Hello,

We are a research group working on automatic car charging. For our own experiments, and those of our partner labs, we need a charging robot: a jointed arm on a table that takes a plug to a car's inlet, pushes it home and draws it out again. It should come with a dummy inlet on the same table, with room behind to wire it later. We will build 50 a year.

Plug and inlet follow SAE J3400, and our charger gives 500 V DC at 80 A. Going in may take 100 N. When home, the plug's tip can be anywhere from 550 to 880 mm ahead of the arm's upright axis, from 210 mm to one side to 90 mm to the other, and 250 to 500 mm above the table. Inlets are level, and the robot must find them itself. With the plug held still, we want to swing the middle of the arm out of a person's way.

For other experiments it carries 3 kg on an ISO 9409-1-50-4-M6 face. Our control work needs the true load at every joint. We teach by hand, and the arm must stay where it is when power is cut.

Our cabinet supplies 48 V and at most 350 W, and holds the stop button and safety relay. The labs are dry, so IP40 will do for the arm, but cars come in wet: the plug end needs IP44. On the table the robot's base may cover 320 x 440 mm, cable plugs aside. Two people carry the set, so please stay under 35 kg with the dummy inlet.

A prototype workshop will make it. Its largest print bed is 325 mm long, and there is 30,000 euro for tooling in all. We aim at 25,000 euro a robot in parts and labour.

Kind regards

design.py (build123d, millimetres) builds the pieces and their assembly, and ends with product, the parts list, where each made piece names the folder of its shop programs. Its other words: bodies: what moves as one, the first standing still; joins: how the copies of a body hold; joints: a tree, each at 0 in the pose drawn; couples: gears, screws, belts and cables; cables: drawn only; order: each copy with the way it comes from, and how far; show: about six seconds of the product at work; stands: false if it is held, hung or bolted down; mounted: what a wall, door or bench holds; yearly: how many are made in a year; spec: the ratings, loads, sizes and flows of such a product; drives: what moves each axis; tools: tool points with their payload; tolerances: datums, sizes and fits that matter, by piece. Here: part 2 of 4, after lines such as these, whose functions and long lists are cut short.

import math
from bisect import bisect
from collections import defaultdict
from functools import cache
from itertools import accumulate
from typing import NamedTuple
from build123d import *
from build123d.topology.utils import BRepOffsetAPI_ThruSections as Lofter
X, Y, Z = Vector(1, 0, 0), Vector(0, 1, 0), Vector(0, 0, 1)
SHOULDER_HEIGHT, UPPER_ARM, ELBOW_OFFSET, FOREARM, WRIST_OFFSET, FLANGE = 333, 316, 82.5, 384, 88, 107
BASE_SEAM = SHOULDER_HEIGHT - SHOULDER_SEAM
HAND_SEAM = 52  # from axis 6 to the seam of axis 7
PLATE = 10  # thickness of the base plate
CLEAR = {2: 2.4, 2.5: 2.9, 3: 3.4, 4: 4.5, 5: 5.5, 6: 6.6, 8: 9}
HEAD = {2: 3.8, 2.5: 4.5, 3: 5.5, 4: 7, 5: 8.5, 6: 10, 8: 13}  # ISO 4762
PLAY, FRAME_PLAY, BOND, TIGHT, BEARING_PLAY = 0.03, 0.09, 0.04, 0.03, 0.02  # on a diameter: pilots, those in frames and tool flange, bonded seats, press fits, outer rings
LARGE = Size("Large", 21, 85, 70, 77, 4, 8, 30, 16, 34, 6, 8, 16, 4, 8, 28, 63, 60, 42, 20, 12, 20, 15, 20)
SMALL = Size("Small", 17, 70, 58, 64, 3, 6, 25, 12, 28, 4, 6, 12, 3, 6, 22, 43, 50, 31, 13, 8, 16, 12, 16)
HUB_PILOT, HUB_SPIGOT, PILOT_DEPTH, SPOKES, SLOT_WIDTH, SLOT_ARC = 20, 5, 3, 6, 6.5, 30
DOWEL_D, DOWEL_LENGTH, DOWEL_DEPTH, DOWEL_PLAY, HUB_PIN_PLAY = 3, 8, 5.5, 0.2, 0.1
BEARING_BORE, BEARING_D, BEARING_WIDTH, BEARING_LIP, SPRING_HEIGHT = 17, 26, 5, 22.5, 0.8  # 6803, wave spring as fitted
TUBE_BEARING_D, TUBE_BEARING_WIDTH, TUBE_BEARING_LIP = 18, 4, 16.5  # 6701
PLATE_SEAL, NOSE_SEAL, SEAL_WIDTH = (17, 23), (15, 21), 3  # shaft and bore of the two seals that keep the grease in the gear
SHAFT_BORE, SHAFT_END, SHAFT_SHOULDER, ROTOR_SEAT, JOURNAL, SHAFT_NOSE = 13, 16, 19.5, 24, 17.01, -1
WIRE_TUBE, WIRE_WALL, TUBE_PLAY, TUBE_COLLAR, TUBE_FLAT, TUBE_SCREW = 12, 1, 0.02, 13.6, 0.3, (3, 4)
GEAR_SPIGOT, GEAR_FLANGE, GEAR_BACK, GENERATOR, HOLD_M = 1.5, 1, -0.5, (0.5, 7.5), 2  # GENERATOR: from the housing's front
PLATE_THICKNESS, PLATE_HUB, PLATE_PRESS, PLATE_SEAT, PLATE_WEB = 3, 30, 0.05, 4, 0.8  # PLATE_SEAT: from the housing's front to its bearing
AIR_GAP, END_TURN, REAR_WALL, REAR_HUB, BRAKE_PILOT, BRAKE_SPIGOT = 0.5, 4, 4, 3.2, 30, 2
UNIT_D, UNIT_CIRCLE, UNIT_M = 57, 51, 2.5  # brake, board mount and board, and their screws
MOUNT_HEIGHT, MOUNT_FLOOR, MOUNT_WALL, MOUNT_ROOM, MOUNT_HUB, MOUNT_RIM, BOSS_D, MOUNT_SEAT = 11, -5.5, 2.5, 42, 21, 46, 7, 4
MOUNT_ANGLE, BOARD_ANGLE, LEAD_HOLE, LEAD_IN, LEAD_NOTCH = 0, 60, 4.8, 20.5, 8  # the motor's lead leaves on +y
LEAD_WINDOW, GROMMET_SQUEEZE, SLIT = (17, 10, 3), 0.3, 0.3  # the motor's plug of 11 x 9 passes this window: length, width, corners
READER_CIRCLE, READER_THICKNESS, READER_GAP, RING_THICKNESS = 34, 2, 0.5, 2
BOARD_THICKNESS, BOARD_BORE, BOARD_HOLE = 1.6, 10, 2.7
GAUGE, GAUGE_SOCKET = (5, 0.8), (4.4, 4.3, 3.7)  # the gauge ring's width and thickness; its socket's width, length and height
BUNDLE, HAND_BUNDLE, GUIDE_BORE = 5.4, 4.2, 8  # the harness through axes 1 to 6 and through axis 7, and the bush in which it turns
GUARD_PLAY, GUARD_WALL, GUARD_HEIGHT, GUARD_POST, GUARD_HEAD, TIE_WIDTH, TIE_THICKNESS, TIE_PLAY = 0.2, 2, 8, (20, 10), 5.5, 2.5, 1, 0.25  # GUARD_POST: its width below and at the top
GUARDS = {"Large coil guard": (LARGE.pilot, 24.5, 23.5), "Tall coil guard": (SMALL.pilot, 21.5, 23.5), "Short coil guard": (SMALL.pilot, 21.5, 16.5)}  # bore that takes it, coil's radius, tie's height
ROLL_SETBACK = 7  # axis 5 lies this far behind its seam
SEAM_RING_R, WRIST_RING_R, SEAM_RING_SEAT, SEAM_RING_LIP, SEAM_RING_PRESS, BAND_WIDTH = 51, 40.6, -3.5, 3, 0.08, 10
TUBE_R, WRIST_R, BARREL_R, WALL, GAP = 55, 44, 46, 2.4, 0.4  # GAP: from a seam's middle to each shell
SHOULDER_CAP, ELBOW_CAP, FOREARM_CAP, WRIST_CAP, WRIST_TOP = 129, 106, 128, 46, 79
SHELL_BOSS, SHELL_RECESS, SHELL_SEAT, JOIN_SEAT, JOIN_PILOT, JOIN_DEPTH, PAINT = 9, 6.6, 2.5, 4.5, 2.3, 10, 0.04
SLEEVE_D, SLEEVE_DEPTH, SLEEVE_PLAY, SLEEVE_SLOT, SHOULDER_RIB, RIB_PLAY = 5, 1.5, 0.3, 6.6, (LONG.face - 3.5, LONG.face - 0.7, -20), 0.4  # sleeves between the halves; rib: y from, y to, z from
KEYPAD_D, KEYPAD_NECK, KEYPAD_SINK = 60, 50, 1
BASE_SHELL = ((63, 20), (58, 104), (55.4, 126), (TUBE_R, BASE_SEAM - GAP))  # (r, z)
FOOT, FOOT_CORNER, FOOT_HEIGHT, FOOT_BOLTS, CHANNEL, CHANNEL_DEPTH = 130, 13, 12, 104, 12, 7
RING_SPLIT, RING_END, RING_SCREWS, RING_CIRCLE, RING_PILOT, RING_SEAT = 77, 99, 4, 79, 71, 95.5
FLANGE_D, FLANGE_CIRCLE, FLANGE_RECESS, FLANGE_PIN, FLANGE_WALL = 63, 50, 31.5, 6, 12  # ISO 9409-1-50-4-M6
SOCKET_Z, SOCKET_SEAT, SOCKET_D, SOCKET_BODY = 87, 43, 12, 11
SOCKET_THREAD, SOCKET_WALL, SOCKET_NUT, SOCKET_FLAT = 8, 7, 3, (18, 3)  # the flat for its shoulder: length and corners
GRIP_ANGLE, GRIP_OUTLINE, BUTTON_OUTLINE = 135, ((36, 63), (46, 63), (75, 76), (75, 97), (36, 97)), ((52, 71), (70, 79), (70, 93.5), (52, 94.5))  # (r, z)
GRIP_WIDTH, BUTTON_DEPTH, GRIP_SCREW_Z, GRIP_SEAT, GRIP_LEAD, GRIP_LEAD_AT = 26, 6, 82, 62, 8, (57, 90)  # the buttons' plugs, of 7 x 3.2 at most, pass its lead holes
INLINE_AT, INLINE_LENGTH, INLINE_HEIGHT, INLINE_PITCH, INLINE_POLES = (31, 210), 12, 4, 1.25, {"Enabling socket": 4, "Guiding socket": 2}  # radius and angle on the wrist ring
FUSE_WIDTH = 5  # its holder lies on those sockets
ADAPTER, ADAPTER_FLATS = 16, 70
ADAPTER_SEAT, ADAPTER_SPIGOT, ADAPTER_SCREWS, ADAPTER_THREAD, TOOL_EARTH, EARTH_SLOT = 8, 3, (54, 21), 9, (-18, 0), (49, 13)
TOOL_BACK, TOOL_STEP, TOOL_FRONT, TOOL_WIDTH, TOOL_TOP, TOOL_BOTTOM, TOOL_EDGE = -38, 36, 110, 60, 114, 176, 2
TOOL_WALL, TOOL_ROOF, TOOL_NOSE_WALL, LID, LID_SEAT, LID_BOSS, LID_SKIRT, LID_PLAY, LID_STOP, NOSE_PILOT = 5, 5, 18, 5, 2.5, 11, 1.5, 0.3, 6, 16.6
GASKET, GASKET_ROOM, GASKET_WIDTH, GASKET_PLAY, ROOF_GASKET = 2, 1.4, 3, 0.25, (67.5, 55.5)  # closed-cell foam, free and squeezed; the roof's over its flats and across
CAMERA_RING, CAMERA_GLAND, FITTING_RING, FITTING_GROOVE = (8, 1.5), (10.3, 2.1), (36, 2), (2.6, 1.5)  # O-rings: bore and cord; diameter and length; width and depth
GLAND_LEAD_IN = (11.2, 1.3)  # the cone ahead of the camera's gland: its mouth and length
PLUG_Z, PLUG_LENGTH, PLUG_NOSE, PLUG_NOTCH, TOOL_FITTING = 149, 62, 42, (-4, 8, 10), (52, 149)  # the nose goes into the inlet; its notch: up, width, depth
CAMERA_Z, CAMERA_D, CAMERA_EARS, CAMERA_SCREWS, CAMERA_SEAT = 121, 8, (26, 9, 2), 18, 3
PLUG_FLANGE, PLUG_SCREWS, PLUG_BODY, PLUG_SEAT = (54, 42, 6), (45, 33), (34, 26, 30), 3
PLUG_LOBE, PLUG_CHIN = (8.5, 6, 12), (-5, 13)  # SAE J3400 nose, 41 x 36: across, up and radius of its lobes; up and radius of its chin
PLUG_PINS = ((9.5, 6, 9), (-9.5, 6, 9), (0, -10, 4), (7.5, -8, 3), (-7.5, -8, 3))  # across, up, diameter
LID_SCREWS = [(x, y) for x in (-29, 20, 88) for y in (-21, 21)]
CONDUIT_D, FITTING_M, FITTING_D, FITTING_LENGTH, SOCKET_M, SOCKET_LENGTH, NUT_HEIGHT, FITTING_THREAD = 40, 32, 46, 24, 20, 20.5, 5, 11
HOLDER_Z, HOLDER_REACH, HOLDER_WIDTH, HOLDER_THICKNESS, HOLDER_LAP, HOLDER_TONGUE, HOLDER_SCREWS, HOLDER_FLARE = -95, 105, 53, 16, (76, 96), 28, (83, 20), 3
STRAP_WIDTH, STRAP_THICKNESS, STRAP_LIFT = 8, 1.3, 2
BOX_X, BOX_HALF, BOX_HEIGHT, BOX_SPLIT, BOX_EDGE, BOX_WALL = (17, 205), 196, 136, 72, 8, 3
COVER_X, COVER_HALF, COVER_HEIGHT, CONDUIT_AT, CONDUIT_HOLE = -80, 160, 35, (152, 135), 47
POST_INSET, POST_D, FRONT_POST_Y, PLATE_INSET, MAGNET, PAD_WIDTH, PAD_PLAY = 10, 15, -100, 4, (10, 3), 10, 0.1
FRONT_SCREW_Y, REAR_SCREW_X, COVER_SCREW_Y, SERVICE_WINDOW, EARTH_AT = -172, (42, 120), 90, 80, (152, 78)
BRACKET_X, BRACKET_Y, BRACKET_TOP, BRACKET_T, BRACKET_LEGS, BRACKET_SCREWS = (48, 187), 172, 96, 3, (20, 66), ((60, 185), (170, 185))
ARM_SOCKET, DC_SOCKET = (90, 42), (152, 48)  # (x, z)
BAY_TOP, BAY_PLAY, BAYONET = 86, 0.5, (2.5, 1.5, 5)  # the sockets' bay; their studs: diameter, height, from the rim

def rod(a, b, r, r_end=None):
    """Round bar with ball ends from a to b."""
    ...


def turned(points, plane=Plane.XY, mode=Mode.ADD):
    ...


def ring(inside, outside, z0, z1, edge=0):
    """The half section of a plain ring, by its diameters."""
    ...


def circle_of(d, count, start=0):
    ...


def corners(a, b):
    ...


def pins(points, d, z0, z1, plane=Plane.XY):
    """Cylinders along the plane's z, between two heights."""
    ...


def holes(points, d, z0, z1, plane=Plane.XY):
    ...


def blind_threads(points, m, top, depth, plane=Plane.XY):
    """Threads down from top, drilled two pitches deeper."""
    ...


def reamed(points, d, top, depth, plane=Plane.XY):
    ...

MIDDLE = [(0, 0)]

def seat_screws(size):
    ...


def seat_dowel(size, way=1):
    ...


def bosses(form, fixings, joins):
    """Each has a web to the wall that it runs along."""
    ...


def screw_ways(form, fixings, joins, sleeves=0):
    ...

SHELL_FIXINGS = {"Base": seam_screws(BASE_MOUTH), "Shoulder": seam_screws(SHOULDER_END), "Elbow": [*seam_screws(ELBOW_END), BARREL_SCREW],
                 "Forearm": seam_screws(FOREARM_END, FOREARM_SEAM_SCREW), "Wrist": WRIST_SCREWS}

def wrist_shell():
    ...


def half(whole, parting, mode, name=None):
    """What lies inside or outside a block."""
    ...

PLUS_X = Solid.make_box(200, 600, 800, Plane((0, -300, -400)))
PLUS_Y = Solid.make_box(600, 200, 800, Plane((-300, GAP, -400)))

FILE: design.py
def make_wrist_cap_shell():
    return half(wrist_shell(), PLUS_Y, Mode.INTERSECT)


def make_wrist_side_shell():
    return half(wrist_shell(), Pos(Y=-2 * PAINT) * PLUS_Y, Mode.SUBTRACT)  # room for the paint on both edges


def make_base_shell():
    fixings, form = SHELL_FIXINGS["Base"][:2], rod((0, 0, 0), (0, 0, BASE_SEAM), BASE_SHELL[2][0])

    def column(inset):
        with BuildSketch(Plane.XZ) as side:
            with BuildLine():
                flank = Spline([(r - inset, z) for r, z in BASE_SHELL], tangents=[(-0.06, 1), (0, 1)])
                Polyline(flank @ 1, (0, BASE_SHELL[-1][1]), (0, BASE_SHELL[0][1]), flank @ 0)
            make_face()
        return side.sketch

    with BuildPart() as room:
        revolve(column(WALL), Axis.Z)
        add(bosses(form, fixings, []), mode=Mode.SUBTRACT)
    with BuildPart() as whole:
        revolve(column(0), Axis.Z)
        add([room.part, *screw_ways(form, fixings, [])], mode=Mode.SUBTRACT)
    return half(whole.part, PLUS_X, Mode.INTERSECT)


# ================================================================ The joints' pieces, in two sizes and with a long gear and motor for the shoulder
def revolved(*sections):
    """A piece that is only turned."""
    with BuildPart() as piece:
        for points in sections:
            turned(points)
    return piece.part


MOUNT_SCREWS, BOARD_SCREWS, READER_SCREWS = circle_of(UNIT_CIRCLE, 3, MOUNT_ANGLE), circle_of(UNIT_CIRCLE, 3, BOARD_ANGLE), circle_of(READER_CIRCLE, 2)
MOUNT_THREAD, MOUNT_NOTCH = 5, 19


def lead_notch(start, z0, z1, way=1):
    """Open notch in the rim, in which the leads pass."""
    with BuildSketch(Plane.XY.offset(z0)) as notch:
        SlotCenterPoint((0, way * UNIT_D), (0, way * start), LEAD_NOTCH)
    extrude(notch.sketch, z1 - z0, mode=Mode.SUBTRACT)


def housing_section(s):
    """The hub round its rear bearing pilots the brake."""
    pilot, recess, bore, rear, hub = (s.pilot - FRAME_PLAY) / 2, s.pilot / 2 - 2, (s.stator + BOND) / 2, (BEARING_D + BEARING_PLAY) / 2, (BRAKE_PILOT - PLAY) / 2
    step, stack_end, lip = s.front - GEAR_SPIGOT - PLATE_THICKNESS, s.stack_top - s.stack, s.floor - BEARING_WIDTH - SPRING_HEIGHT
    return [(BEARING_LIP / 2, s.back - REAR_HUB), (hub, s.back - REAR_HUB, 0.5), (hub, s.back), (s.pilot / 2 - 0.5, s.back, 0.3), (s.pilot / 2 - 0.5, -s.face - PILOT_DEPTH - 1),
            (pilot, -s.face - PILOT_DEPTH), (pilot, -s.face), (s.d / 2 - 0.25, -s.face, 0.3), (s.d / 2 - 0.25, s.front, 0.3), (recess, s.front, 0.3), (recess, step), (bore, step, 0.5),
            (bore, stack_end), (s.stator / 2 - 1.5, stack_end), (s.stator / 2 - 1.5, s.floor), (rear, s.floor, 0.3), (rear, lip), (BEARING_LIP / 2, lip)]


def hold_screws(s):
    return circle_of(s.circle, 2, 2.5 * 360 / s.screws)


def lead_window(grown=0):
    with BuildSketch() as window:
        with Locations((0, LEAD_IN)):
            RectangleRounded(LEAD_WINDOW[0] + grown, LEAD_WINDOW[1] + grown, LEAD_WINDOW[2] + grown / 2)
    return window.sketch


def make_motor_housing(s):
    with BuildPart() as housing:
        turned(housing_section(s))
        holes(seat_screws(s), CLEAR[s.m], -s.face, s.front)
        holes(seat_dowel(s), DOWEL_D + DOWEL_PLAY, -s.face, s.front)
        holes(hold_screws(s), HOLD_M, -s.face, s.front)
        extrude(Plane.XY.offset(s.back) * lead_window(), s.stack_top - s.stack - s.back, dir=Z, mode=Mode.SUBTRACT)
        blind_threads(MOUNT_SCREWS, UNIT_M, -s.back, MOUNT_THREAD, Plane.XY.rotated((180, 0, 0)))
    return housing.part


def plate_section(s):
    """A web parts the bearing's seat from the seal's."""
    top, rim, seat, bore = s.front - GEAR_SPIGOT, s.pilot / 2 - 2 + PLATE_PRESS / 2, s.front - PLATE_SEAT, (BEARING_D + BEARING_PLAY) / 2
    seal, boss, web = PLATE_SEAL[1] / 2, seat + PLATE_WEB + SEAL_WIDTH, BEARING_LIP / 2 - 0.5
    return [(seal, boss, 0.4), (PLATE_HUB / 2, boss, 0.3), (PLATE_HUB / 2, top), (rim, top, 0.3), (rim, top - PLATE_THICKNESS, 0.5), (PLATE_HUB / 2, top - PLATE_THICKNESS),
            (PLATE_HUB / 2, seat - BEARING_WIDTH, 0.3), (bore, seat - BEARING_WIDTH, 0.3), (bore, seat), (web, seat), (web, seat + PLATE_WEB), (seal, seat + PLATE_WEB)]


def make_bearing_plate(s):
    return revolved(plate_section(s))


def shaft_section(s, stock=0):
    """stock: what the lathe leaves on the journals and the seals' lands for the grinder."""
    end, journal, land, seat, shoulder = (SHAFT_END + TIGHT) / 2 + stock, JOURNAL / 2 + stock, NOSE_SEAL[0] / 2 + stock, (ROTOR_SEAT - BOND) / 2, SHAFT_SHOULDER / 2
    tail, stack_end, rear, front, (stop, nose) = s.mount - 0.5, s.stack_top - s.stack, s.floor - BEARING_WIDTH, s.front - PLATE_SEAT - BEARING_WIDTH, (s.front + z for z in GENERATOR)
    tip = SHAFT_NOSE + s.longer
    return [(SHAFT_BORE / 2, tail), (end, tail, 0.3), (end, rear), (journal, rear + 0.5), (journal, s.floor), (shoulder, s.floor), (shoulder, stack_end - 1.5),
            (seat + 1, stack_end - 1.5), (seat + 1, stack_end), (seat, stack_end), (seat, s.stack_top, 0.5), (shoulder, s.stack_top), (shoulder, front),
            (journal, front), (journal, stop - 0.6), (journal - 0.2, stop), (end, stop), (end, nose - 0.5), (land, nose), (land, tip - 0.6), (land - 0.3, tip), (SHAFT_BORE / 2, tip)]


def make_rotor_shaft(s):
    return revolved(shaft_section(s))


READER_TOP = MOUNT_FLOOR + READER_THICKNESS
RING_TRACK, TUBE_BEARING_TOP = READER_TOP + READER_GAP, MOUNT_FLOOR - 0.2  # the rings' magnetic faces and the tube's bearing, from the brake


def tube_section(s):
    """Its collar stands on its bearing in the board mount and carries the output encoder ring, and so sets that ring's gap."""
    r, bore, tail, nose = (WIRE_TUBE - TUBE_PLAY) / 2, WIRE_TUBE / 2 - WIRE_WALL, s.mount + TUBE_BEARING_TOP - TUBE_BEARING_WIDTH - 0.5, s.output + HUB_SPIGOT
    return [(bore, tail, 0.3), (r, tail, 0.3), (r, s.mount + TUBE_BEARING_TOP), (TUBE_COLLAR / 2, s.mount + TUBE_BEARING_TOP), (TUBE_COLLAR / 2, s.mount + RING_TRACK),
            (r, s.mount + RING_TRACK), (r, nose, 0.3), (bore, nose, 0.3)]


def tube_screw(s):
    """Where the set screw in the reducer's spigot meets the tube's flat; z is outward."""
    return Plane((0, TUBE_FLAT - WIRE_TUBE / 2, s.output + HUB_SPIGOT / 2), x_dir=X, z_dir=-Y)


def make_wire_tube(s):
    with BuildPart() as piece:
        turned(tube_section(s))
        with Locations(tube_screw(s)):
            Box(WIRE_TUBE, HUB_SPIGOT + 1, WIRE_WALL, align=(Align.CENTER, Align.CENTER, Align.MIN), mode=Mode.SUBTRACT)
    return piece.part


def torque_flange_section(s):
    pilot, top = (s.pilot - FRAME_PLAY) / 2, s.face + PILOT_DEPTH - 0.5
    return [(HUB_PILOT / 2, s.output, 0.5), (s.d / 2, s.output, 0.3), (s.d / 2, s.face, 0.3), (pilot, s.face), (pilot, top, 0.5), (s.pilot / 2 - 3, top), (s.pilot / 2 - 3, s.face), (HUB_PILOT / 2, s.face, 0.3)]


def hub_screws(s):
    return circle_of(s.hub_circle, s.hub_count, 90 - 180 / s.hub_count)


def hub_pin(s):
    return [(0, s.hub_circle / 2 + 1)]


def make_torque_flange(s):
    """Its six spokes carry the strain gauges, and its hub the pin that clocks it on the reducer."""
    with BuildPart() as flange:
        turned(torque_flange_section(s))
        holes(seat_screws(s), CLEAR[s.m], s.output, s.face)
        holes(seat_dowel(s, -1), DOWEL_D + DOWEL_PLAY, s.output, s.face)
        holes(hub_screws(s), CLEAR[s.hub_m], s.output, s.face)
        holes(hub_pin(s), DOWEL_D - TIGHT, s.output, s.face)
        with BuildSketch(Plane.XY.offset(s.output)):
            for k in range(SPOKES):
                SlotArc(Edge.make_circle(s.slot, start_angle=(k + 0.5) * 360 / SPOKES - SLOT_ARC / 2, end_angle=(k + 0.5) * 360 / SPOKES + SLOT_ARC / 2), SLOT_WIDTH)
        extrude(amount=s.web, dir=Z, mode=Mode.SUBTRACT)
    return flange.part


MOUNT_HUB_END, MOUNT_BORE = 0.5 - MOUNT_HEIGHT, (TUBE_BEARING_D + BEARING_PLAY) / 2
MOUNT_SECTION = [(MOUNT_ROOM / 2, 0, 0.5), (UNIT_D / 2, 0, 0.3), (UNIT_D / 2, -MOUNT_HEIGHT), (MOUNT_RIM / 2, -MOUNT_HEIGHT), (MOUNT_RIM / 2, MOUNT_HUB_END), (TUBE_BEARING_LIP / 2, MOUNT_HUB_END),
                 (TUBE_BEARING_LIP / 2, TUBE_BEARING_TOP - TUBE_BEARING_WIDTH), (MOUNT_BORE, TUBE_BEARING_TOP - TUBE_BEARING_WIDTH), (MOUNT_BORE, MOUNT_FLOOR, 0.3), (MOUNT_ROOM / 2, MOUNT_FLOOR)]


def make_board_mount():
    """One bore centres it on the brake and the reader in it. It holds the wire tube's bearing, and carries and cools the drive board; z = 0 on the brake."""
    with BuildPart() as mount:
        turned(MOUNT_SECTION)
        turned(ring(MOUNT_HUB, MOUNT_RIM, -MOUNT_HEIGHT, MOUNT_FLOOR - MOUNT_WALL), mode=Mode.SUBTRACT)
        holes(MOUNT_SCREWS, CLEAR[UNIT_M], 0, -MOUNT_HEIGHT)
        with BuildSketch(Plane.XY.offset(-MOUNT_HEIGHT)):
            for x, y in MOUNT_SCREWS:
                SlotCenterPoint((2 * x, 2 * y), (x, y), BOSS_D)
        extrude(amount=MOUNT_HEIGHT - MOUNT_SEAT, mode=Mode.SUBTRACT)
        holes(BOARD_SCREWS, UNIT_M, 0, -MOUNT_HEIGHT)
        holes(READER_SCREWS, 2, 0, -MOUNT_HEIGHT)
        with Locations((0, MOUNT_NOTCH, 0)):
            Box(LEAD_NOTCH, UNIT_D, 2 * MOUNT_HEIGHT, align=(Align.CENTER, Align.MIN, Align.CENTER), mode=Mode.SUBTRACT)
    return mount.part


def make_drive_board():
    with BuildPart() as board:
        with BuildSketch():
            Circle(UNIT_D / 2)
            Circle(BOARD_BORE / 2, mode=Mode.SUBTRACT)
        extrude(amount=BOARD_THICKNESS)
        holes(BOARD_SCREWS, BOARD_HOLE, 0, BOARD_THICKNESS)
        lead_notch(UNIT_CIRCLE / 2, 0, BOARD_THICKNESS, -1)
    return board.part


def seam_ring_section(s, r, lip):
    """It is pressed on the reducer, and its lip closes the gap between two shells from inside."""
    bore, top = (s.d - SEAM_RING_PRESS) / 2, SEAM_RING_SEAT + 3
    if lip < SEAM_RING_SEAT:
        return [(bore, top), (r, top, 0.3), (r, lip, 0.3), (r - 2.5, lip), (r - 2.5, SEAM_RING_SEAT), (bore, SEAM_RING_SEAT, 0.5)]
    return [(bore, SEAM_RING_SEAT, 0.5), (r, SEAM_RING_SEAT, 0.3), (r, lip, 0.3), (r - 2, lip), (r - 2, top), (bore, top)]


SEAM_RINGS = {"Large seam ring": (LARGE, SEAM_RING_R, SEAM_RING_LIP), "Forearm seam ring": (SMALL, SEAM_RING_R, ROLL_SETBACK + SEAM_RING_LIP),
              "Wrist band": (SMALL, BARREL_R, -BAND_WIDTH), "Hand seam ring": (SMALL, WRIST_RING_R, SEAM_RING_LIP)}


def make_seam_ring(name):
    return revolved(seam_ring_section(*SEAM_RINGS[name]))


# ---------------------------------------------------------------- Bought: motor, reducer, brake, encoders, bearings
def make_stator(s):
    """Its leads leave a connection ring behind the winding."""
    z0, z1 = s.stack_top - s.stack, s.stack_top
    return revolved(ring(s.bore, s.stator, z0, z1, 0.3), ring(s.bore + 1, s.stator - 4, z0 - END_TURN, z1 + END_TURN),
                    ring(2 * LEAD_IN - LEAD_HOLE - 2, s.stator - 4, z0 - END_TURN, z0 - END_TURN + 1.5))


def make_rotor(s):
    return revolved(ring(ROTOR_SEAT, s.bore - 2 * AIR_GAP, s.stack_top - s.stack, s.stack_top, 0.3))


def make_circular_spline(s):
    spigot, foot = s.pilot / 2 - 2 - PLAY / 2, s.front - GEAR_SPIGOT + 0.1
    with BuildPart() as spline:
        turned([(s.gear / 2, foot), (spigot, foot, 0.3), (spigot, s.front), (s.d / 2 - 0.25, s.front), (s.d / 2 - 0.25, SEAM_RING_SEAT - 2), (s.d / 2 + 0.75, SEAM_RING_SEAT - 2),
                (s.d / 2 + 0.75, SEAM_RING_SEAT), (s.gear / 2 + 1, SEAM_RING_SEAT), (s.gear / 2 + 1, s.front + 8), (s.gear / 2, s.front + 8)])
        holes(seat_screws(s), CLEAR[s.m], s.front, SEAM_RING_SEAT)
        holes(hold_screws(s), CLEAR[HOLD_M], s.front, SEAM_RING_SEAT)
    return spline.part


def race(s, gap):
    """The vee in which the crossed rollers run, upward."""
    r, middle = s.slot - 2 + gap, (s.longer + s.output - 3) / 2
    return [(r, s.gear_back), (r, middle - 2.5), (r + 2.5, middle), (r, middle + 2.5), (r, s.output - 3)]


def make_reducer_outer_ring(s):
    """A long one is relieved above the seam ring's seat."""
    nose, relief = (s.circle - HEAD[s.m]) / 2 - 1, [(s.d / 2 - 0.25, z) for z in (GEAR_FLANGE + 1, s.gear_flange) if s.longer]
    with BuildPart() as outer:
        turned([(s.gear / 2 + 1, s.gear_back), (s.gear / 2 + 1, SEAM_RING_SEAT), (s.d / 2, SEAM_RING_SEAT), (s.d / 2, GEAR_FLANGE), *relief, (nose, s.gear_flange),
                (nose, s.output - 3, 0.5), *race(s, 0.04)[::-1]])
        holes(seat_screws(s), CLEAR[s.m], SEAM_RING_SEAT, s.gear_flange)
        holes(hold_screws(s), CLEAR[HOLD_M], SEAM_RING_SEAT, s.gear_flange)
        holes(hold_screws(s), HEAD[HOLD_M] + 0.6, s.hold_seat, s.gear_flange)
    return outer.part


def make_reducer_output(s):
    bore, spigot = WIRE_TUBE / 2, (HUB_PILOT - PLAY) / 2
    with BuildPart() as output:
        turned([(bore, s.gear_back, 0.4), *race(s, 0), (s.slot - 4, s.output - 3), (s.slot - 4, s.output), (spigot, s.output), (spigot, s.output + HUB_SPIGOT, 0.5), (bore, s.output + HUB_SPIGOT, 0.3)])
        holes(hub_screws(s), s.hub_m, s.output, s.gear_flange)
        holes(hub_pin(s), DOWEL_D + HUB_PIN_PLAY, s.output, s.output - DOWEL_DEPTH)
        holes(MIDDLE, TUBE_SCREW[0], -1, HUB_PILOT / 4, tube_screw(s))
    return output.part


def make_flexspline(s):
    """The nose seal sits in its boss."""
    r, bore, back, teeth = s.gear / 2 - 0.1, NOSE_SEAL[1] / 2, s.gear_back, s.front + GENERATOR[0]
    boss = back - SEAL_WIDTH - 0.2
    return revolved([(bore, back), (14, back), (14, back - 1), (r, back - 1), (r, teeth), (r - 0.5, teeth), (r - 0.5, back - 1.6), (14, back - 1.6), (14, boss), (bore, boss, 0.3)])


def make_wave_generator(s):
    return revolved(ring(SHAFT_END, s.gear - 1.4, *(s.front + z for z in GENERATOR)))


def make_seal(shaft, bore):
    """Its lip faces the grease, on +z."""
    r, outside = shaft / 2, bore / 2
    return revolved([(r + 1, 0), (outside, 0, 0.3), (outside, SEAL_WIDTH), (outside - 0.9, SEAL_WIDTH), (outside - 0.9, 1), (r + 1.5, 1), (r + 0.7, 2.2), (r - 0.15, 1.6)])


BRAKE_DISC, BRAKE_BORE, DISC_AT = 30, 25, (2.3, 3.8)  # DISC_AT: from the brake's back
BRAKE_SQUARE, DISC_PLAY, DISC_FLOAT = (20, 22), 0.05, 0.6  # the hub's square over flats and corners; how far it stands out on either side of the disc
BRAKE_HUB_END = DISC_AT[0] - DISC_FLOAT


def make_brake(s):
    pilot, spigot, (low, high) = BRAKE_PILOT / 2, (MOUNT_ROOM - PLAY) / 2, (s.mount + z for z in DISC_AT)
    with BuildPart() as brake:
        turned([(BRAKE_BORE / 2, s.mount), (spigot - 1.5, s.mount), (spigot - 1.5, s.mount - BRAKE_SPIGOT), (spigot, s.mount - BRAKE_SPIGOT, 0.4), (spigot, s.mount), (UNIT_D / 2, s.mount),
                (UNIT_D / 2, s.back), (pilot, s.back, 0.4), (pilot, s.back - REAR_HUB - 0.3), (BRAKE_BORE / 2, s.back - REAR_HUB - 0.3)])
        turned(ring(BRAKE_BORE - 1, BRAKE_DISC + 1, low - 0.1, high + 0.1), mode=Mode.SUBTRACT)
        holes(MOUNT_SCREWS, CLEAR[UNIT_M], s.mount, s.back)
        lead_notch(LEAD_IN, s.mount - BRAKE_SPIGOT, s.back)
    return brake.part


def brake_square(play=0):
    flats, over_corners = (size + play for size in BRAKE_SQUARE)
    with BuildSketch() as square:
        Rectangle(flats, flats)
        Circle(over_corners / 2, mode=Mode.INTERSECT)
    return square.sketch


def make_brake_hub(s):
    """It stops on the rear bearing's inner ring, and the motor encoder ring on it."""
    end = s.mount + BRAKE_HUB_END
    with BuildPart() as hub:
        extrude(Plane.XY.offset(end) * brake_square(), DISC_AT[1] + DISC_FLOAT - BRAKE_HUB_END, dir=Z)
        turned(ring(0, SHAFT_SHOULDER, end, s.floor - BEARING_WIDTH))
        holes(MIDDLE, SHAFT_END, end, s.floor - BEARING_WIDTH)
    return hub.part


def make_brake_disc(s):
    """It slides on the hub's square, and so finds its place between armature and plate wherever the bearings put the shaft."""
    low, high = (s.mount + z for z in DISC_AT)
    with BuildPart() as disc:
        turned(ring(0, BRAKE_DISC, low, high))
        extrude(Plane.XY.offset(low) * brake_square(DISC_PLAY), high - low, dir=Z, mode=Mode.SUBTRACT)
    return disc.part


def make_motor_encoder_ring():
    hub = BRAKE_BORE / 2 - 0.7
    return revolved([(SHAFT_END / 2, BRAKE_HUB_END, 0.3), (hub, BRAKE_HUB_END), (hub, -0.6), (14.5, -0.6), (14.5, RING_TRACK), (10.8, RING_TRACK), (10.8, -0.4), (SHAFT_END / 2, -0.4)])


def make_output_encoder_ring():
    return revolved(ring(WIRE_TUBE + BOND - TUBE_PLAY, 20.5, RING_TRACK, RING_TRACK + RING_THICKNESS))


def make_encoder_reader():
    with BuildPart() as reader:
        turned(ring(TUBE_BEARING_LIP, MOUNT_ROOM - 2 * PLAY, MOUNT_FLOOR, READER_TOP))
        holes(READER_SCREWS, CLEAR[2], MOUNT_FLOOR, READER_TOP)
    return reader.part


def gauge_socket(s):
    """The radius at which it lies on a spoke, beside the hub screws' heads."""
    return (s.hub_circle + HEAD[s.hub_m] + GAUGE[0]) / 2


def make_strain_gauge(s):
    """Its socket is entered along the ring."""
    with BuildPart() as gauge:
        turned(ring(2 * s.slot - GAUGE[0], 2 * s.slot + GAUGE[0], s.face, s.face + GAUGE[1]))
        with Locations((gauge_socket(s), 0, s.face)):
            Box(*GAUGE_SOCKET, align=(Align.CENTER, Align.CENTER, Align.MIN))
    return gauge.part


def make_bearing_inner_ring():
    return revolved(ring(BEARING_BORE, 19.9, 0, BEARING_WIDTH, 0.3))


def make_bearing_outer_ring():
    return revolved(ring(20.3, BEARING_D, 0, BEARING_WIDTH, 0.3))


def make_tube_bearing_inner_ring():
    return revolved(ring(WIRE_TUBE, 14.4, 0, TUBE_BEARING_WIDTH, 0.2))


def make_tube_bearing_outer_ring():
    return revolved(ring(14.8, TUBE_BEARING_D, 0, TUBE_BEARING_WIDTH, 0.2))


# Length, bore, oversize and flare. Those in the boards are soft and grip the harness; that in the wire tube's nose only guides it.
BUSHES = {"Board bush": (BOARD_THICKNESS, BUNDLE, 0.4, 0.6), "Hand board bush": (BOARD_THICKNESS, HAND_BUNDLE, 0.4, 0.6), "Harness bush": (6, GUIDE_BORE, 0.08, 1.2)}


def make_bush(length, bore, oversize, flare):
    """It is slit, so that it goes round the leads after their plugs have passed the 10 bore; z = 0 under its collar."""
    shank = (BOARD_BORE + oversize) / 2
    with BuildPart() as bush:
        turned([(bore / 2, -length, 0.3), (shank, -length, 0.4), (shank, 0), (shank + 1.3, 0), (shank + 1.3, 1.5), (bore / 2, 1.5, flare)])
        Box(BOARD_BORE, 0.2, 2 * length + 4, align=(Align.MAX, Align.CENTER, Align.CENTER), mode=Mode.SUBTRACT)
    return bush.part


def tie_seat(guard):
    """Where the harness lies on the head of a guard's post."""
    bore, _, height = GUARDS[guard]
    return Vector((bore - GUARD_PLAY) / 2 - TIE_THICKNESS - TIE_PLAY - GUARD_WALL, 0, height)


def tie_loop(bundle, inside, at=(0, 0, 0), play=0):
    """The tie's way round the harness and the post's head; inside: how high it is there."""
    with BuildSketch(Plane.XZ.shift_origin(at)) as loop:
        with Locations(((GUARD_WALL - bundle) / 2, 0)):
            RectangleRounded(GUARD_WALL + bundle + 2 * (TIE_THICKNESS + play), bundle + 2 * (TIE_THICKNESS + play), 1.8)
            RectangleRounded(GUARD_WALL + bundle, inside, 0.8, mode=Mode.SUBTRACT)
    return loop.sketch


def make_coil_guard(name):
    """It lines the frame's bore beside the coil, and its post takes the tie; z = 0 on the torque flange's spigot."""
    r, seat = (GUARDS[name][0] - GUARD_PLAY) / 2, tie_seat(name)
    top, chin, inside = seat.Z + HAND_BUNDLE / 2, seat.Z - GUARD_HEAD, r - GUARD_WALL
    with BuildPart() as guard:
        turned([(inside, 0), (r, 0, 0.5), (r, top), (seat.X - 1, top), (seat.X - 1, chin), (inside, chin - 3)])
        with BuildSketch(Plane.YZ.offset(seat.X)) as post:
            Polygon(*((side * width / 2, z) for side, width, z in ((1, GUARD_POST[0], GUARD_HEIGHT), (1, GUARD_POST[1], top), (-1, GUARD_POST[1], top), (-1, GUARD_POST[0], GUARD_HEIGHT))), align=None)
        add(Solid.make_cylinder(r, GUARD_HEIGHT).fuse(Solid.extrude(post.sketch.face(), X * r)), mode=Mode.INTERSECT)
        extrude(tie_loop(BUNDLE, HAND_BUNDLE, seat, 2 * TIE_PLAY), TIE_WIDTH / 2 + TIE_PLAY, both=True, mode=Mode.SUBTRACT)
    return guard.part


def make_harness_tie(bundle):
    with BuildPart() as tie:
        extrude(tie_loop(bundle, bundle), TIE_WIDTH / 2, both=True)
    return tie.part


def make_lead_grommet():
    """It is slit, and closes the housing's window round the leads after their plug has passed."""
    with BuildPart() as grommet:
        extrude(lead_window(GROMMET_SQUEEZE), REAR_WALL, dir=Z)
        holes([(0, LEAD_IN)], LEAD_HOLE, 0, REAR_WALL)
        with Locations((0, LEAD_IN, 0)):
            Box(LEAD_WINDOW[0], SLIT, REAR_WALL, align=(Align.MIN, Align.CENTER, Align.MIN), mode=Mode.SUBTRACT)
    return grommet.part


def make_wave_spring():
    return revolved(ring(21.5, BEARING_D - 0.5, 0, SPRING_HEIGHT))


# ---------------------------------------------------------------- Fasteners
def make_cap_screw(m, length):
    """ISO 4762."""
    with BuildPart() as screw:
        turned([(0, -length), (m / 2, -length, m / 8), (m / 2, 0), (HEAD[m] / 2, 0), (HEAD[m] / 2, m, m / 10), (0, m)])
        with BuildSketch(Plane.XY.offset(m)):
            RegularPolygon(0.4 * m, 6, major_radius=False)
        extrude(amount=-m / 2, mode=Mode.SUBTRACT)
    return screw.part


def make_set_screw(m, length):
    """ISO 4026."""
    with BuildPart() as screw:
        turned([(0, -length), (m / 2, -length, m / 8), (m / 2, 0), (0, 0)])
        with BuildSketch():
            RegularPolygon(m / 4, 6, major_radius=False)
        extrude(amount=-m / 2, mode=Mode.SUBTRACT)
    return screw.part


def make_tapping_screw(d, length):
    head, high = {2.9: (5.5, 2.4), 3.5: (6.6, 2.9)}[d]
    with BuildPart() as screw:
        turned([(0, -length), (0.3, -length), (d / 2, 0.8 * d - length), (d / 2, 0), (head / 2, 0), (head / 2, high, 1), (0, high)])
        with BuildSketch(Plane.XY.offset(high)):
            Rectangle(d, 0.7)
            Rectangle(0.7, d)
        extrude(amount=-high / 2, mode=Mode.SUBTRACT)
    return screw.part


def make_button_screw(length):
    """ISO 7380 M4."""
    return revolved([(0, -length), (2, -length, 0.5), (2, 0), (3.8, 0), (3.8, 0.4), (3, 1.5), (1.6, 2.2), (1.3, 2.2), (1.3, 0.8), (0, 0.8)])


WASHER = (4.3, 9, 0.8)  # ISO 7089 M4


def make_washer():
    return revolved(ring(*WASHER[:2], 0, WASHER[2]))


def make_locating_sleeve():
    return revolved(ring(CLEAR[3], SLEEVE_D, -SLEEVE_DEPTH, SLEEVE_DEPTH, 0.2))


def make_magnet():
    return revolved(ring(0, MAGNET[0], 0, MAGNET[1]))


LUG_THICKNESS, LUG_PALM, LUG_BARREL, LUG_LENGTH = 1.5, 12, 8, 24
LUG_MOUTH = (0, LUG_LENGTH, LUG_BARREL / 2 + 0.2)


def make_earth_lug():
    with BuildPart() as lug:
        with BuildSketch():
            Circle(LUG_PALM / 2)
            Rectangle(LUG_BARREL - 2, LUG_LENGTH, align=(Align.CENTER, Align.MIN))
            Circle(2.65, mode=Mode.SUBTRACT)
        extrude(amount=LUG_THICKNESS)
        add(pins([(0, LUG_MOUTH[2])], LUG_BARREL, -10, -LUG_LENGTH, Plane.XZ))
    return lug.part


def make_dowel(d, length):
    return revolved([(0, 0), (d / 2, 0, 0.3), (d / 2, length, 0.3), (0, length)])

# ================================================================ Link 7: wrist ring, tool flange and guiding grip
RING_POINTS, FLANGE_POINTS = circle_of(RING_CIRCLE, RING_SCREWS, 22.5), circle_of(FLANGE_CIRCLE, 4, 45)
FLANGE_PIN_AT, FLANGE_PIN_DEPTH = [(FLANGE_CIRCLE / 2, 0)], 7
RING_FACE, RING_SPIGOT, FLANGE_FLOOR = HAND_SEAM + SMALL.face, RING_SPLIT + 2.5, FLANGE - FLANGE_WALL
WRIST_RING_SECTION = [(WRIST_R - WALL, HAND_SEAM + GAP), (WRIST_R, HAND_SEAM + GAP, 0.5), (WRIST_R, RING_SPLIT, 0.4), ((RING_PILOT - PLAY) / 2, RING_SPLIT),
                      ((RING_PILOT - PLAY) / 2, RING_SPIGOT, 0.5), (SMALL.pilot / 2, RING_SPIGOT, 0.3), (SMALL.pilot / 2, RING_FACE, 0.5), (WRIST_R - WALL, RING_FACE)]
TOOL_FLANGE_SECTION = [(RING_PILOT / 2, RING_SPLIT, 0.5), (WRIST_R, RING_SPLIT, 0.4), (WRIST_R, RING_END, 1), (FLANGE_D / 2, RING_END), (FLANGE_D / 2, FLANGE, 0.5),
                       (FLANGE_RECESS / 2, FLANGE, 0.5), (FLANGE_RECESS / 2, FLANGE - 5), (0, FLANGE - 5), (0, FLANGE_FLOOR), (RING_PILOT / 2, FLANGE_FLOOR)]
SOCKET_SIDE = Plane((0, -SOCKET_SEAT, SOCKET_Z), x_dir=X, z_dir=-Y)
GRIP_WAY = X.rotate(Axis.Z, GRIP_ANGLE)
GRIP_FIN, GRIP_SIDE = Plane((0, 0, 0), x_dir=GRIP_WAY, z_dir=GRIP_WAY.cross(Z)), Plane((0, 0, 0), x_dir=Z, z_dir=GRIP_WAY)


def make_wrist_ring():
    with BuildPart() as piece:
        turned(WRIST_RING_SECTION)
        holes(seat_screws(SMALL), SMALL.m, RING_FACE, RING_SPIGOT)
        holes(seat_dowel(SMALL, -1), DOWEL_D - TIGHT, RING_FACE, RING_SPIGOT)
        holes(RING_POINTS, 3, RING_FACE, RING_SPLIT)
    return piece.part


def make_tool_flange():
    """Its face is ISO 9409-1-50-4-M6."""
    with BuildPart() as flange:
        turned(TOOL_FLANGE_SECTION)
        holes(RING_POINTS, CLEAR[3], RING_SPLIT, RING_END)
        holes(RING_POINTS, 6, RING_SEAT, RING_END)
        holes(FLANGE_POINTS, 6, FLANGE_FLOOR, FLANGE)
        reamed(FLANGE_PIN_AT, FLANGE_PIN, FLANGE, FLANGE_PIN_DEPTH)
        holes(MIDDLE, SOCKET_D, 0, 5, SOCKET_SIDE)
        holes(MIDDLE, SOCKET_THREAD + 0.2, 0, -12, SOCKET_SIDE)
        with BuildSketch(Plane.XY.offset(RING_SPLIT)):
            with Locations((0, SOCKET_WALL - SOCKET_SEAT)):
                RectangleRounded(SOCKET_FLAT[0], SOCKET_FLAT[0], SOCKET_FLAT[1], align=(Align.CENTER, Align.MIN))
        extrude(amount=FLANGE_FLOOR - 1 - RING_SPLIT, mode=Mode.SUBTRACT)
        holes([(GRIP_SCREW_Z, 0)], 4, 30, WRIST_R, GRIP_SIDE)
        holes([(GRIP_LEAD_AT[1], 0)], GRIP_LEAD, 30, WRIST_R, GRIP_SIDE)
    return flange.part


def make_flange_socket():
    """It comes from inside with its cores on it, and stays on the harness when the flange comes off; z = 0 on the spot face."""
    r, shoulder = SOCKET_THREAD / 2, SOCKET_BODY / 2
    return revolved([(0, -10), (shoulder, -10), (shoulder, -SOCKET_WALL), (r, -SOCKET_WALL), (r, 9, 0.5), (0, 9)])


def make_socket_nut():
    return revolved(ring(SOCKET_THREAD, SOCKET_BODY, 0, SOCKET_NUT, 0.3))


def make_socket_cap():
    r, outside = SOCKET_THREAD / 2, SOCKET_BODY / 2
    return revolved([(r, SOCKET_NUT), (r + 0.8, SOCKET_NUT), (r + 0.8, 5), (outside, 5), (outside, 13, 1.5), (0, 13), (0, 10), (r, 10)])


def make_inline_socket(poles):
    """With its plug in it; the leads enter along y."""
    with BuildPart() as socket:
        Box(poles * INLINE_PITCH + 2.2, INLINE_LENGTH, INLINE_HEIGHT, align=(Align.CENTER, Align.CENTER, Align.MIN))
    return socket.part


def make_tool_fuse():
    """In its holder, which opens when the tool flange is off; the leads enter along y."""
    with BuildPart() as fuse:
        Box(FUSE_WIDTH, INLINE_LENGTH, INLINE_HEIGHT, align=(Align.CENTER, Align.CENTER, Align.MIN))
    return fuse.part


def button_outline(grown=0):
    with BuildSketch() as outline:
        Polygon(*BUTTON_OUTLINE, align=None)
        fillet(outline.vertices(), 3.5)
        if grown:
            offset(amount=grown)
    return outline.sketch


def make_guiding_grip():
    """A fin with a button on either side; x is radial, y along axis 7."""
    with BuildPart() as grip:
        with BuildSketch() as fin:
            Polygon(*GRIP_OUTLINE, align=None)
            fillet(fin.vertices().sort_by(Axis.X)[-2:], 5)
        extrude(amount=GRIP_WIDTH / 2, both=True)
        chamfer([edge for face in grip.faces().filter_by(Axis.Z) for edge in face.edges()], 1)
        holes(MIDDLE, 2 * WRIST_R, 0, -FLANGE, Plane.XZ)
        for side in (1, -1):
            extrude(Pos(Z=side * GRIP_WIDTH / 2) * button_outline(0.2), BUTTON_DEPTH, dir=Z * -side, mode=Mode.SUBTRACT)
        holes([(GRIP_SCREW_Z, 0)], CLEAR[4], 0, GRIP_SEAT, Plane.YZ)
        holes([(GRIP_SCREW_Z, 0)], 7.6, GRIP_SEAT, 2 * WRIST_R, Plane.YZ)
        holes([(GRIP_LEAD_AT[1], 0)], GRIP_LEAD, 0, GRIP_LEAD_AT[0], Plane.YZ)
        holes([GRIP_LEAD_AT], GRIP_LEAD, -GRIP_WIDTH / 2, GRIP_WIDTH / 2)
    return grip.part


def make_guiding_button(side):
    with BuildPart() as button:
        extrude(Pos(Z=side * (GRIP_WIDTH / 2 - BUTTON_DEPTH)) * button_outline(), BUTTON_DEPTH + 1.5, dir=Z * side)
        fillet(button.faces().sort_by(Axis.Z)[::side][-1].edges(), 1.2)
    return button.part


def make_keypad():
    top, under = WRIST_TOP + 1.5, WRIST_TOP - WALL - 0.3
    with BuildPart() as keypad:
        turned([(0, top), (KEYPAD_D / 2, top, 1), (KEYPAD_D / 2, WRIST_TOP - KEYPAD_SINK), (KEYPAD_NECK / 2, WRIST_TOP - KEYPAD_SINK), (KEYPAD_NECK / 2, under), (KEYPAD_NECK / 2 + 2, under),
                (KEYPAD_NECK / 2 + 2, under - 2), (0, under - 2)])
        add(pins([*MIDDLE, *circle_of(36, 4)], 11, top, top + 0.5))  # keys
    return keypad.part


# ================================================================ Plug tool
ADAPTER_END = FLANGE + ADAPTER
ADAPTER_POINTS = corners(*ADAPTER_SCREWS)
PLUG_SIDE = Plane((TOOL_FRONT, 0, PLUG_Z), x_dir=-Y, z_dir=X)  # its y points to the top of the tool
CAMERA_SIDE = Plane((TOOL_FRONT, 0, CAMERA_Z), x_dir=-Y, z_dir=X)
CAMERA_POINTS = circle_of(CAMERA_SCREWS, 2)
GLAND_SIDE = CAMERA_SIDE.offset(-CAMERA_SEAT - CAMERA_EARS[2] - GLAND_LEAD_IN[1])  # where the lead-in ends and the gland begins
FITTING_SIDE = Plane((TOOL_FITTING[0], TOOL_WIDTH / 2, TOOL_FITTING[1]), x_dir=X, z_dir=Y)
TOOL_ROOM, LID_LAND = (TOOL_BACK + TOOL_WALL, TOOL_FRONT - TOOL_NOSE_WALL), TOOL_BOTTOM - LID - GASKET_ROOM
PLUG_RECESS = PLUG_SIDE.offset(-PLUG_FLANGE[2] - GASKET_ROOM)  # the floor under the plug's gasket


def adapter_outline():
    with BuildSketch() as outline:
        RegularPolygon(ADAPTER_FLATS / 2, 8, major_radius=False, rotation=22.5)
        fillet(outline.vertices(), 3)
    return outline.sketch


def make_tool_adapter():
    with BuildPart() as adapter:
        extrude(Plane.XY.offset(FLANGE) * adapter_outline(), ADAPTER, dir=Z)
        turned([(0, FLANGE - ADAPTER_SPIGOT), ((FLANGE_RECESS - FRAME_PLAY) / 2, FLANGE - ADAPTER_SPIGOT, 0.4), ((FLANGE_RECESS - FRAME_PLAY) / 2, FLANGE), (0, FLANGE)])
        holes(FLANGE_POINTS, CLEAR[6], FLANGE, ADAPTER_END)
        holes(FLANGE_POINTS, 11, FLANGE + ADAPTER_SEAT, ADAPTER_END)
        holes(FLANGE_PIN_AT, FLANGE_PIN - TIGHT, FLANGE, ADAPTER_END)
        blind_threads(ADAPTER_POINTS, 4, ADAPTER_END, ADAPTER_THREAD)
        blind_threads([TOOL_EARTH], 5, ADAPTER_END, ADAPTER_THREAD + 1)
    return adapter.part


def block(xs, ys, zs, mode=Mode.ADD):
    add(Solid.make_box(*(b - a for a, b in (xs, ys, zs)), Plane((xs[0], ys[0], zs[0]))), mode=mode)


def about(width, middle=0):
    return middle - width / 2, middle + width / 2


def room_outline(grown=0, r=0.5):
    with BuildSketch() as outline:
        with Locations((sum(TOOL_ROOM) / 2, 0)):
            RectangleRounded(TOOL_ROOM[1] - TOOL_ROOM[0] + 2 * grown, TOOL_WIDTH - 2 * TOOL_WALL + 2 * grown, r)
    return outline.sketch


def lid_outline(play=LID_PLAY):
    return room_outline(TOOL_WALL - LID_SKIRT - play, TOOL_EDGE - play)


def roof_band(play=0):
    """It runs round the earth slot and all the adapter's screws."""
    with BuildSketch() as outline:
        RegularPolygon(ROOF_GASKET[0] / 2, 8, major_radius=False, rotation=22.5)
        Rectangle(2 * ADAPTER_FLATS, ROOF_GASKET[1], mode=Mode.INTERSECT)
        fillet(outline.vertices(), 2 * GASKET_WIDTH)
    with BuildSketch() as band:
        add(outline.sketch)
        offset(amount=play)
        offset(amount=-GASKET_WIDTH - 2 * play, mode=Mode.SUBTRACT)
    return band.sketch


def plug_outline(size, grown):
    with BuildSketch() as outline:
        RectangleRounded(size[0] + 2 * grown, size[1] + 2 * grown, 4 + grown)
    return outline.sketch


def make_tool_box():
    """Roof, nose, lid and fitting each close on a seal, and no screw hole reaches the room from the open air."""
    with BuildPart() as box:
        with BuildSketch(Plane.XZ):
            Polygon((TOOL_BACK, ADAPTER_END), (TOOL_STEP, ADAPTER_END), (TOOL_STEP, TOOL_TOP), (TOOL_FRONT, TOOL_TOP), (TOOL_FRONT, TOOL_BOTTOM), (TOOL_BACK, TOOL_BOTTOM), align=None)
        extrude(amount=TOOL_WIDTH / 2, both=True)
        fillet([e for e in box.edges().filter_by(Axis.Z) if abs(e.center().X - TOOL_STEP) > 1], TOOL_EDGE)
        inside = about(TOOL_WIDTH - 2 * TOOL_WALL)
        block(TOOL_ROOM, inside, (ADAPTER_END + TOOL_ROOF, TOOL_BOTTOM), Mode.SUBTRACT)
        block((TOOL_STEP + TOOL_ROOF, TOOL_ROOM[1]), inside, (TOOL_TOP + TOOL_WALL, TOOL_BOTTOM), Mode.SUBTRACT)
        for x, y in LID_SCREWS:
            block(about(LID_BOSS, x), about(LID_BOSS, y), (ADAPTER_END + TOOL_ROOF if x < TOOL_STEP else TOOL_TOP + TOOL_WALL, LID_LAND))
        extrude(Plane.XY.offset(LID_LAND) * lid_outline(0), TOOL_BOTTOM - LID_LAND, dir=Z, mode=Mode.SUBTRACT)
        holes(LID_SCREWS, JOIN_PILOT, LID_LAND, LID_LAND - JOIN_DEPTH - 1)
        holes(ADAPTER_POINTS, CLEAR[4], ADAPTER_END, ADAPTER_END + TOOL_ROOF)
        holes(MIDDLE, FITTING_M + 0.5, 0, -TOOL_WALL, FITTING_SIDE)
        with BuildSketch(Plane.XY.offset(ADAPTER_END)):  # the earth lug reaches the adapter here
            with Locations((TOOL_EARTH[0] + (EARTH_SLOT[0] - EARTH_SLOT[1]) / 2, 0)):
                SlotOverall(*EARTH_SLOT)
        extrude(amount=TOOL_ROOF, mode=Mode.SUBTRACT)
        extrude(Plane.XY.offset(ADAPTER_END) * roof_band(GASKET_PLAY), GASKET_ROOM, dir=Z, mode=Mode.SUBTRACT)
        holes(MIDDLE, CAMERA_D + 0.3, 0, -TOOL_NOSE_WALL - 1, CAMERA_SIDE)
        (gland, long), (wide, cone) = CAMERA_GLAND, GLAND_LEAD_IN
        turned([(0, -long), (gland / 2, -long), (gland / 2, 0), (wide / 2, cone), (wide / 2, TOOL_NOSE_WALL), (0, TOOL_NOSE_WALL)], GLAND_SIDE, Mode.SUBTRACT)
        holes(CAMERA_POINTS, JOIN_PILOT, 0, -NOSE_PILOT, CAMERA_SIDE)
        with BuildSketch(CAMERA_SIDE):
            SlotOverall(CAMERA_EARS[0] + 0.3, CAMERA_EARS[1] + 0.3)
        extrude(amount=-CAMERA_SEAT - CAMERA_EARS[2], mode=Mode.SUBTRACT)
        holes(corners(*PLUG_SCREWS), 2.8, 0, -NOSE_PILOT, PLUG_SIDE)
        for size, grown, deep in ((PLUG_FLANGE, 0, PLUG_FLANGE[2]), (PLUG_BODY, GASKET_WIDTH + GASKET_PLAY, PLUG_FLANGE[2] + GASKET_ROOM), (PLUG_BODY, 0, PLUG_BODY[2])):
            extrude(PLUG_SIDE * plug_outline(size, grown + GASKET_PLAY), deep, dir=-X, mode=Mode.SUBTRACT)
    return box.part


def make_tool_lid():
    """Its collars stop on the box, and so set the gasket's squeeze."""
    with BuildPart() as lid:
        extrude(Plane.XY.offset(TOOL_BOTTOM) * lid_outline(), LID, dir=-Z)
        add(pins(LID_SCREWS, LID_STOP, LID_LAND, TOOL_BOTTOM - LID))
        holes(LID_SCREWS, CLEAR[3], LID_LAND, TOOL_BOTTOM)
        holes(LID_SCREWS, 5.8, TOOL_BOTTOM - LID + LID_SEAT, TOOL_BOTTOM)
    return lid.part


def make_lid_gasket():
    with BuildSketch() as window:
        add(room_outline())
        with Locations(*LID_SCREWS):
            Rectangle(LID_BOSS, LID_BOSS, mode=Mode.SUBTRACT)
        fillet(window.vertices(), 1)
    with BuildPart() as gasket:
        extrude(lid_outline(), GASKET, dir=Z)
        extrude(window.sketch, GASKET, dir=Z, mode=Mode.SUBTRACT)
        holes(LID_SCREWS, LID_STOP + GASKET_PLAY, 0, GASKET)
    return gasket.part


def make_roof_gasket():
    with BuildPart() as gasket:
        extrude(roof_band(), GASKET, dir=Z)
    return gasket.part


def make_plug_gasket():
    with BuildPart() as gasket:
        extrude(plug_outline(PLUG_BODY, GASKET_PLAY + GASKET_WIDTH), GASKET, dir=Z)
        extrude(plug_outline(PLUG_BODY, GASKET_PLAY), GASKET, dir=Z, mode=Mode.SUBTRACT)
    return gasket.part


def make_o_ring(bore, cord):
    with BuildPart() as seal:
        Torus((bore + cord) / 2, cord / 2)
    return seal.part


def nose_outline(grown=0):
    (out, up, r), (low, chin) = PLUG_LOBE, PLUG_CHIN
    slope = math.acos((chin - r) / math.hypot(out, up - low))
    way = math.atan2(up - low, out) - slope  # where the flank's normal points
    c, s = math.cos(way), math.sin(way)
    with BuildSketch() as nose:
        with BuildLine():
            top = Line((0, up + r + grown), (out, up + r + grown))
            lobe = TangentArc(top @ 1, (out + (r + grown) * c, up + (r + grown) * s), tangent=(1, 0))
            flank = Line(lobe @ 1, ((chin + grown) * c, low + (chin + grown) * s))
            TangentArc(flank @ 1, (0, low - chin - grown), tangent=flank % 1)
            mirror(about=Plane.YZ)
        make_face()
    return nose.sketch


def make_charging_plug():
    """SAE J3400 (NACS) connector insert; z = 0 on the tool's front."""
    with BuildPart() as plug:
        extrude(nose_outline(), PLUG_LENGTH, dir=Z)
        fillet(plug.faces().sort_by(Axis.Z)[-1].edges(), 4)
        with BuildSketch(Plane.YZ):
            with Locations((PLUG_NOTCH[0], PLUG_LENGTH)):
                SlotOverall(2 * PLUG_NOTCH[2], PLUG_NOTCH[1], rotation=90)
        extrude(amount=PLUG_FLANGE[0], both=True, mode=Mode.SUBTRACT)
        for x, y, d in PLUG_PINS:
            holes([(x, y)], d, PLUG_LENGTH - 25, PLUG_LENGTH)
        for wide, high, deep in (PLUG_FLANGE, PLUG_BODY):
            with BuildSketch():
                RectangleRounded(wide, high, 4)
            extrude(amount=-deep)
        holes(corners(*PLUG_SCREWS), 3.8, 0, -PLUG_FLANGE[2])
        holes(corners(*PLUG_SCREWS), 7, 0, -PLUG_SEAT)
    return plug.part


def make_camera():
    """Its ears set its depth and roll, and their collar pushes the O-ring through the lead-in and keeps it in the gland."""
    with BuildPart() as camera:
        turned([(0, -TOOL_NOSE_WALL), (CAMERA_D / 2, -TOOL_NOSE_WALL), (CAMERA_D / 2, 0), (2.5, 0), (2, -1), (0, -1)])
        with BuildSketch(Plane.XY.offset(-CAMERA_SEAT)):
            SlotOverall(*CAMERA_EARS[:2])
            with Locations(*CAMERA_POINTS):
                Circle(CLEAR[3] / 2, mode=Mode.SUBTRACT)
        extrude(amount=-CAMERA_EARS[2])
        add(pins(MIDDLE, CAMERA_GLAND[0] - 0.3, -CAMERA_SEAT, -CAMERA_SEAT - CAMERA_EARS[2] - GLAND_LEAD_IN[1]))
    return camera.part


def make_conduit_fitting():
    r, (near, far), deep = FITTING_M / 2, about(FITTING_GROOVE[0], sum(FITTING_RING) / 2), FITTING_GROOVE[1]
    return revolved([(r - 3, -FITTING_THREAD), (r, -FITTING_THREAD), (r, 0), (near, 0), (near, deep), (far, deep), (far, 0), (FITTING_D / 2, 0), (FITTING_D / 2, FITTING_LENGTH, 1),
                     (CONDUIT_D / 2 + 0.3, FITTING_LENGTH), (CONDUIT_D / 2 + 0.3, 4), (r - 3, 4)])


def make_panel_socket(m):
    with BuildPart() as socket:
        turned([(0, -12), (m / 2, -12), (m / 2, 0), (m / 2 + 2, 0), (m / 2 + 2, SOCKET_LENGTH, 0.5), (m / 2 - 1, SOCKET_LENGTH), (m / 2 - 1, 6), (0, 6)])
        with BuildSketch():
            RegularPolygon(m / 2 + 2.5, 6, major_radius=False)
        extrude(amount=4)
        for way in circle_of(2, 3):  # the coupling ring locks behind these
            add(pins(MIDDLE, BAYONET[0], m / 2, m / 2 + 2 + BAYONET[1], Plane((0, 0, SOCKET_LENGTH - BAYONET[2]), x_dir=Z, z_dir=way)))
    return socket.part


def make_lock_nut(m):
    with BuildPart() as nut:
        with BuildSketch():
            RegularPolygon(m / 2 + 2, 6, major_radius=False)
            Circle(m / 2, mode=Mode.SUBTRACT)
        extrude(amount=-NUT_HEIGHT)
    return nut.part


# ================================================================ Conduit holders, in the elbow's frame
HOLDER_SIDE = Plane((0, 0, HOLDER_Z + HOLDER_THICKNESS / 2 - 2.5))
HOLDER_POINTS = [(-HOLDER_SCREWS[0], y) for y in (HOLDER_SCREWS[1], -HOLDER_SCREWS[1])]


def strap_line(grown):
    """The strap's way round the tube and through the holder's foot."""
    low, high, half = TUBE_R + grown, TUBE_R + STRAP_LIFT + grown, math.asin(HOLDER_WIDTH / 2 / (TUBE_R + STRAP_LIFT))
    at = lambda r, angle: (-r * math.cos(angle), r * math.sin(angle))
    leave = half + math.acos(low / high)
    with BuildSketch() as way:
        with BuildLine():
            ThreePointArc(at(high, -half), at(high, 0), at(high, half))
            Line(at(high, half), at(low, leave))
            ThreePointArc(at(low, leave), at(low, math.pi), at(low, -leave))
            Line(at(low, -leave), at(high, -half))
        make_face()
    return way.sketch


def strap_band(inside, outside, width, mode=Mode.ADD):
    with BuildSketch(Plane.XY.offset(HOLDER_Z)) as band:
        add(strap_line(outside))
        add(strap_line(inside), mode=Mode.SUBTRACT)
    extrude(band.sketch, width / 2, both=True, mode=mode)


def make_holder_strap():
    with BuildPart() as strap:
        strap_band(0, STRAP_THICKNESS, STRAP_WIDTH)
    return strap.part


def holder_blank():
    with BuildSketch(Plane.XY.offset(HOLDER_Z)) as outline:
        SlotCenterPoint((0, 0), (-HOLDER_REACH, 0), HOLDER_WIDTH)
        Circle(TUBE_R, mode=Mode.SUBTRACT)
        split(bisect_by=Plane.YZ, keep=Keep.BOTTOM)
    extrude(outline.sketch, HOLDER_THICKNESS / 2, both=True)
    r, end, waist = CONDUIT_D / 2 + 0.5, HOLDER_THICKNESS / 2, HOLDER_THICKNESS / 2 - 2 * HOLDER_FLARE  # the eye flares, so that the conduit's ribs slide through
    turned([(0, -end), (r + HOLDER_FLARE, -end), (r, -waist), (r, waist), (r + HOLDER_FLARE, end), (0, end)], Plane((-HOLDER_REACH, 0, HOLDER_Z)), Mode.SUBTRACT)


def holder_legs(play):
    """The room that the bow takes: all beyond the lap, and the upper half of the lap beside the tongue."""
    wide, (near, far) = HOLDER_WIDTH, HOLDER_LAP
    legs = [Solid.make_box(far, wide, HOLDER_THICKNESS, Plane((play - near - far, y, HOLDER_Z))) for y in (HOLDER_TONGUE / 2 - play, play - HOLDER_TONGUE / 2 - wide)]
    return Solid.make_box(far, 2 * wide, 2 * HOLDER_THICKNESS, Plane((play - 2 * far, -wide, HOLDER_Z - HOLDER_THICKNESS))).fuse(*legs)


def make_holder_foot():
    with BuildPart() as foot:
        holder_blank()
        add(holder_legs(0.2), mode=Mode.SUBTRACT)
        strap_band(0, STRAP_THICKNESS + 0.7, STRAP_WIDTH + 1, Mode.SUBTRACT)
        holes(HOLDER_POINTS, JOIN_PILOT, HOLDER_Z - HOLDER_THICKNESS, HOLDER_Z)
    return foot.part


def make_holder_bow():
    with BuildPart() as bow:
        holder_blank()
        add(holder_legs(0), mode=Mode.INTERSECT)
        holes(HOLDER_POINTS, CLEAR[3], 0, -HOLDER_THICKNESS, HOLDER_SIDE)
        holes(HOLDER_POINTS, 6, 0, 5, HOLDER_SIDE)
    return bow.part


# ================================================================ Base plate, socket bracket and covers, in the product's frame
def corner_posts(xs, ys):
    return [(x, y) for x in (xs[0] + POST_INSET, xs[1] - POST_INSET) for y in (ys[0] + POST_INSET, ys[1] - POST_INSET)]


FRONT_POSTS = [(x, y if x > FOOT or y < 0 else FRONT_POST_Y) for x, y in corner_posts(BOX_X, (-BOX_HALF, BOX_SPLIT))]
REAR_POSTS, COVER_POSTS = corner_posts(BOX_X, (BOX_SPLIT, BOX_HALF)), corner_posts((COVER_X, BOX_X[0]), about(2 * COVER_HALF))
# The covers' screws go into the plate's edge, on the sides that face away
FRONT_SIDES = [Plane((BOX_X[0], FRONT_SCREW_Y, PLATE / 2), x_dir=Z, z_dir=-X)]
REAR_SIDES = [Plane((x, BOX_HALF, PLATE / 2), x_dir=Z, z_dir=Y) for x in REAR_SCREW_X]
COVER_SIDES = [Plane((COVER_X, y, PLATE / 2), x_dir=Z, z_dir=-X) for y in about(2 * COVER_SCREW_Y)]
EDGE_THREAD = 8
FOOT_POINTS = corners(FOOT_BOLTS, FOOT_BOLTS)
BRACKET_SOCKETS = [Plane((x, BRACKET_Y, z), x_dir=X, z_dir=Y) for x, z in (ARM_SOCKET, DC_SOCKET)]
BRACKET_FITTING = Plane((*CONDUIT_AT, BRACKET_TOP))
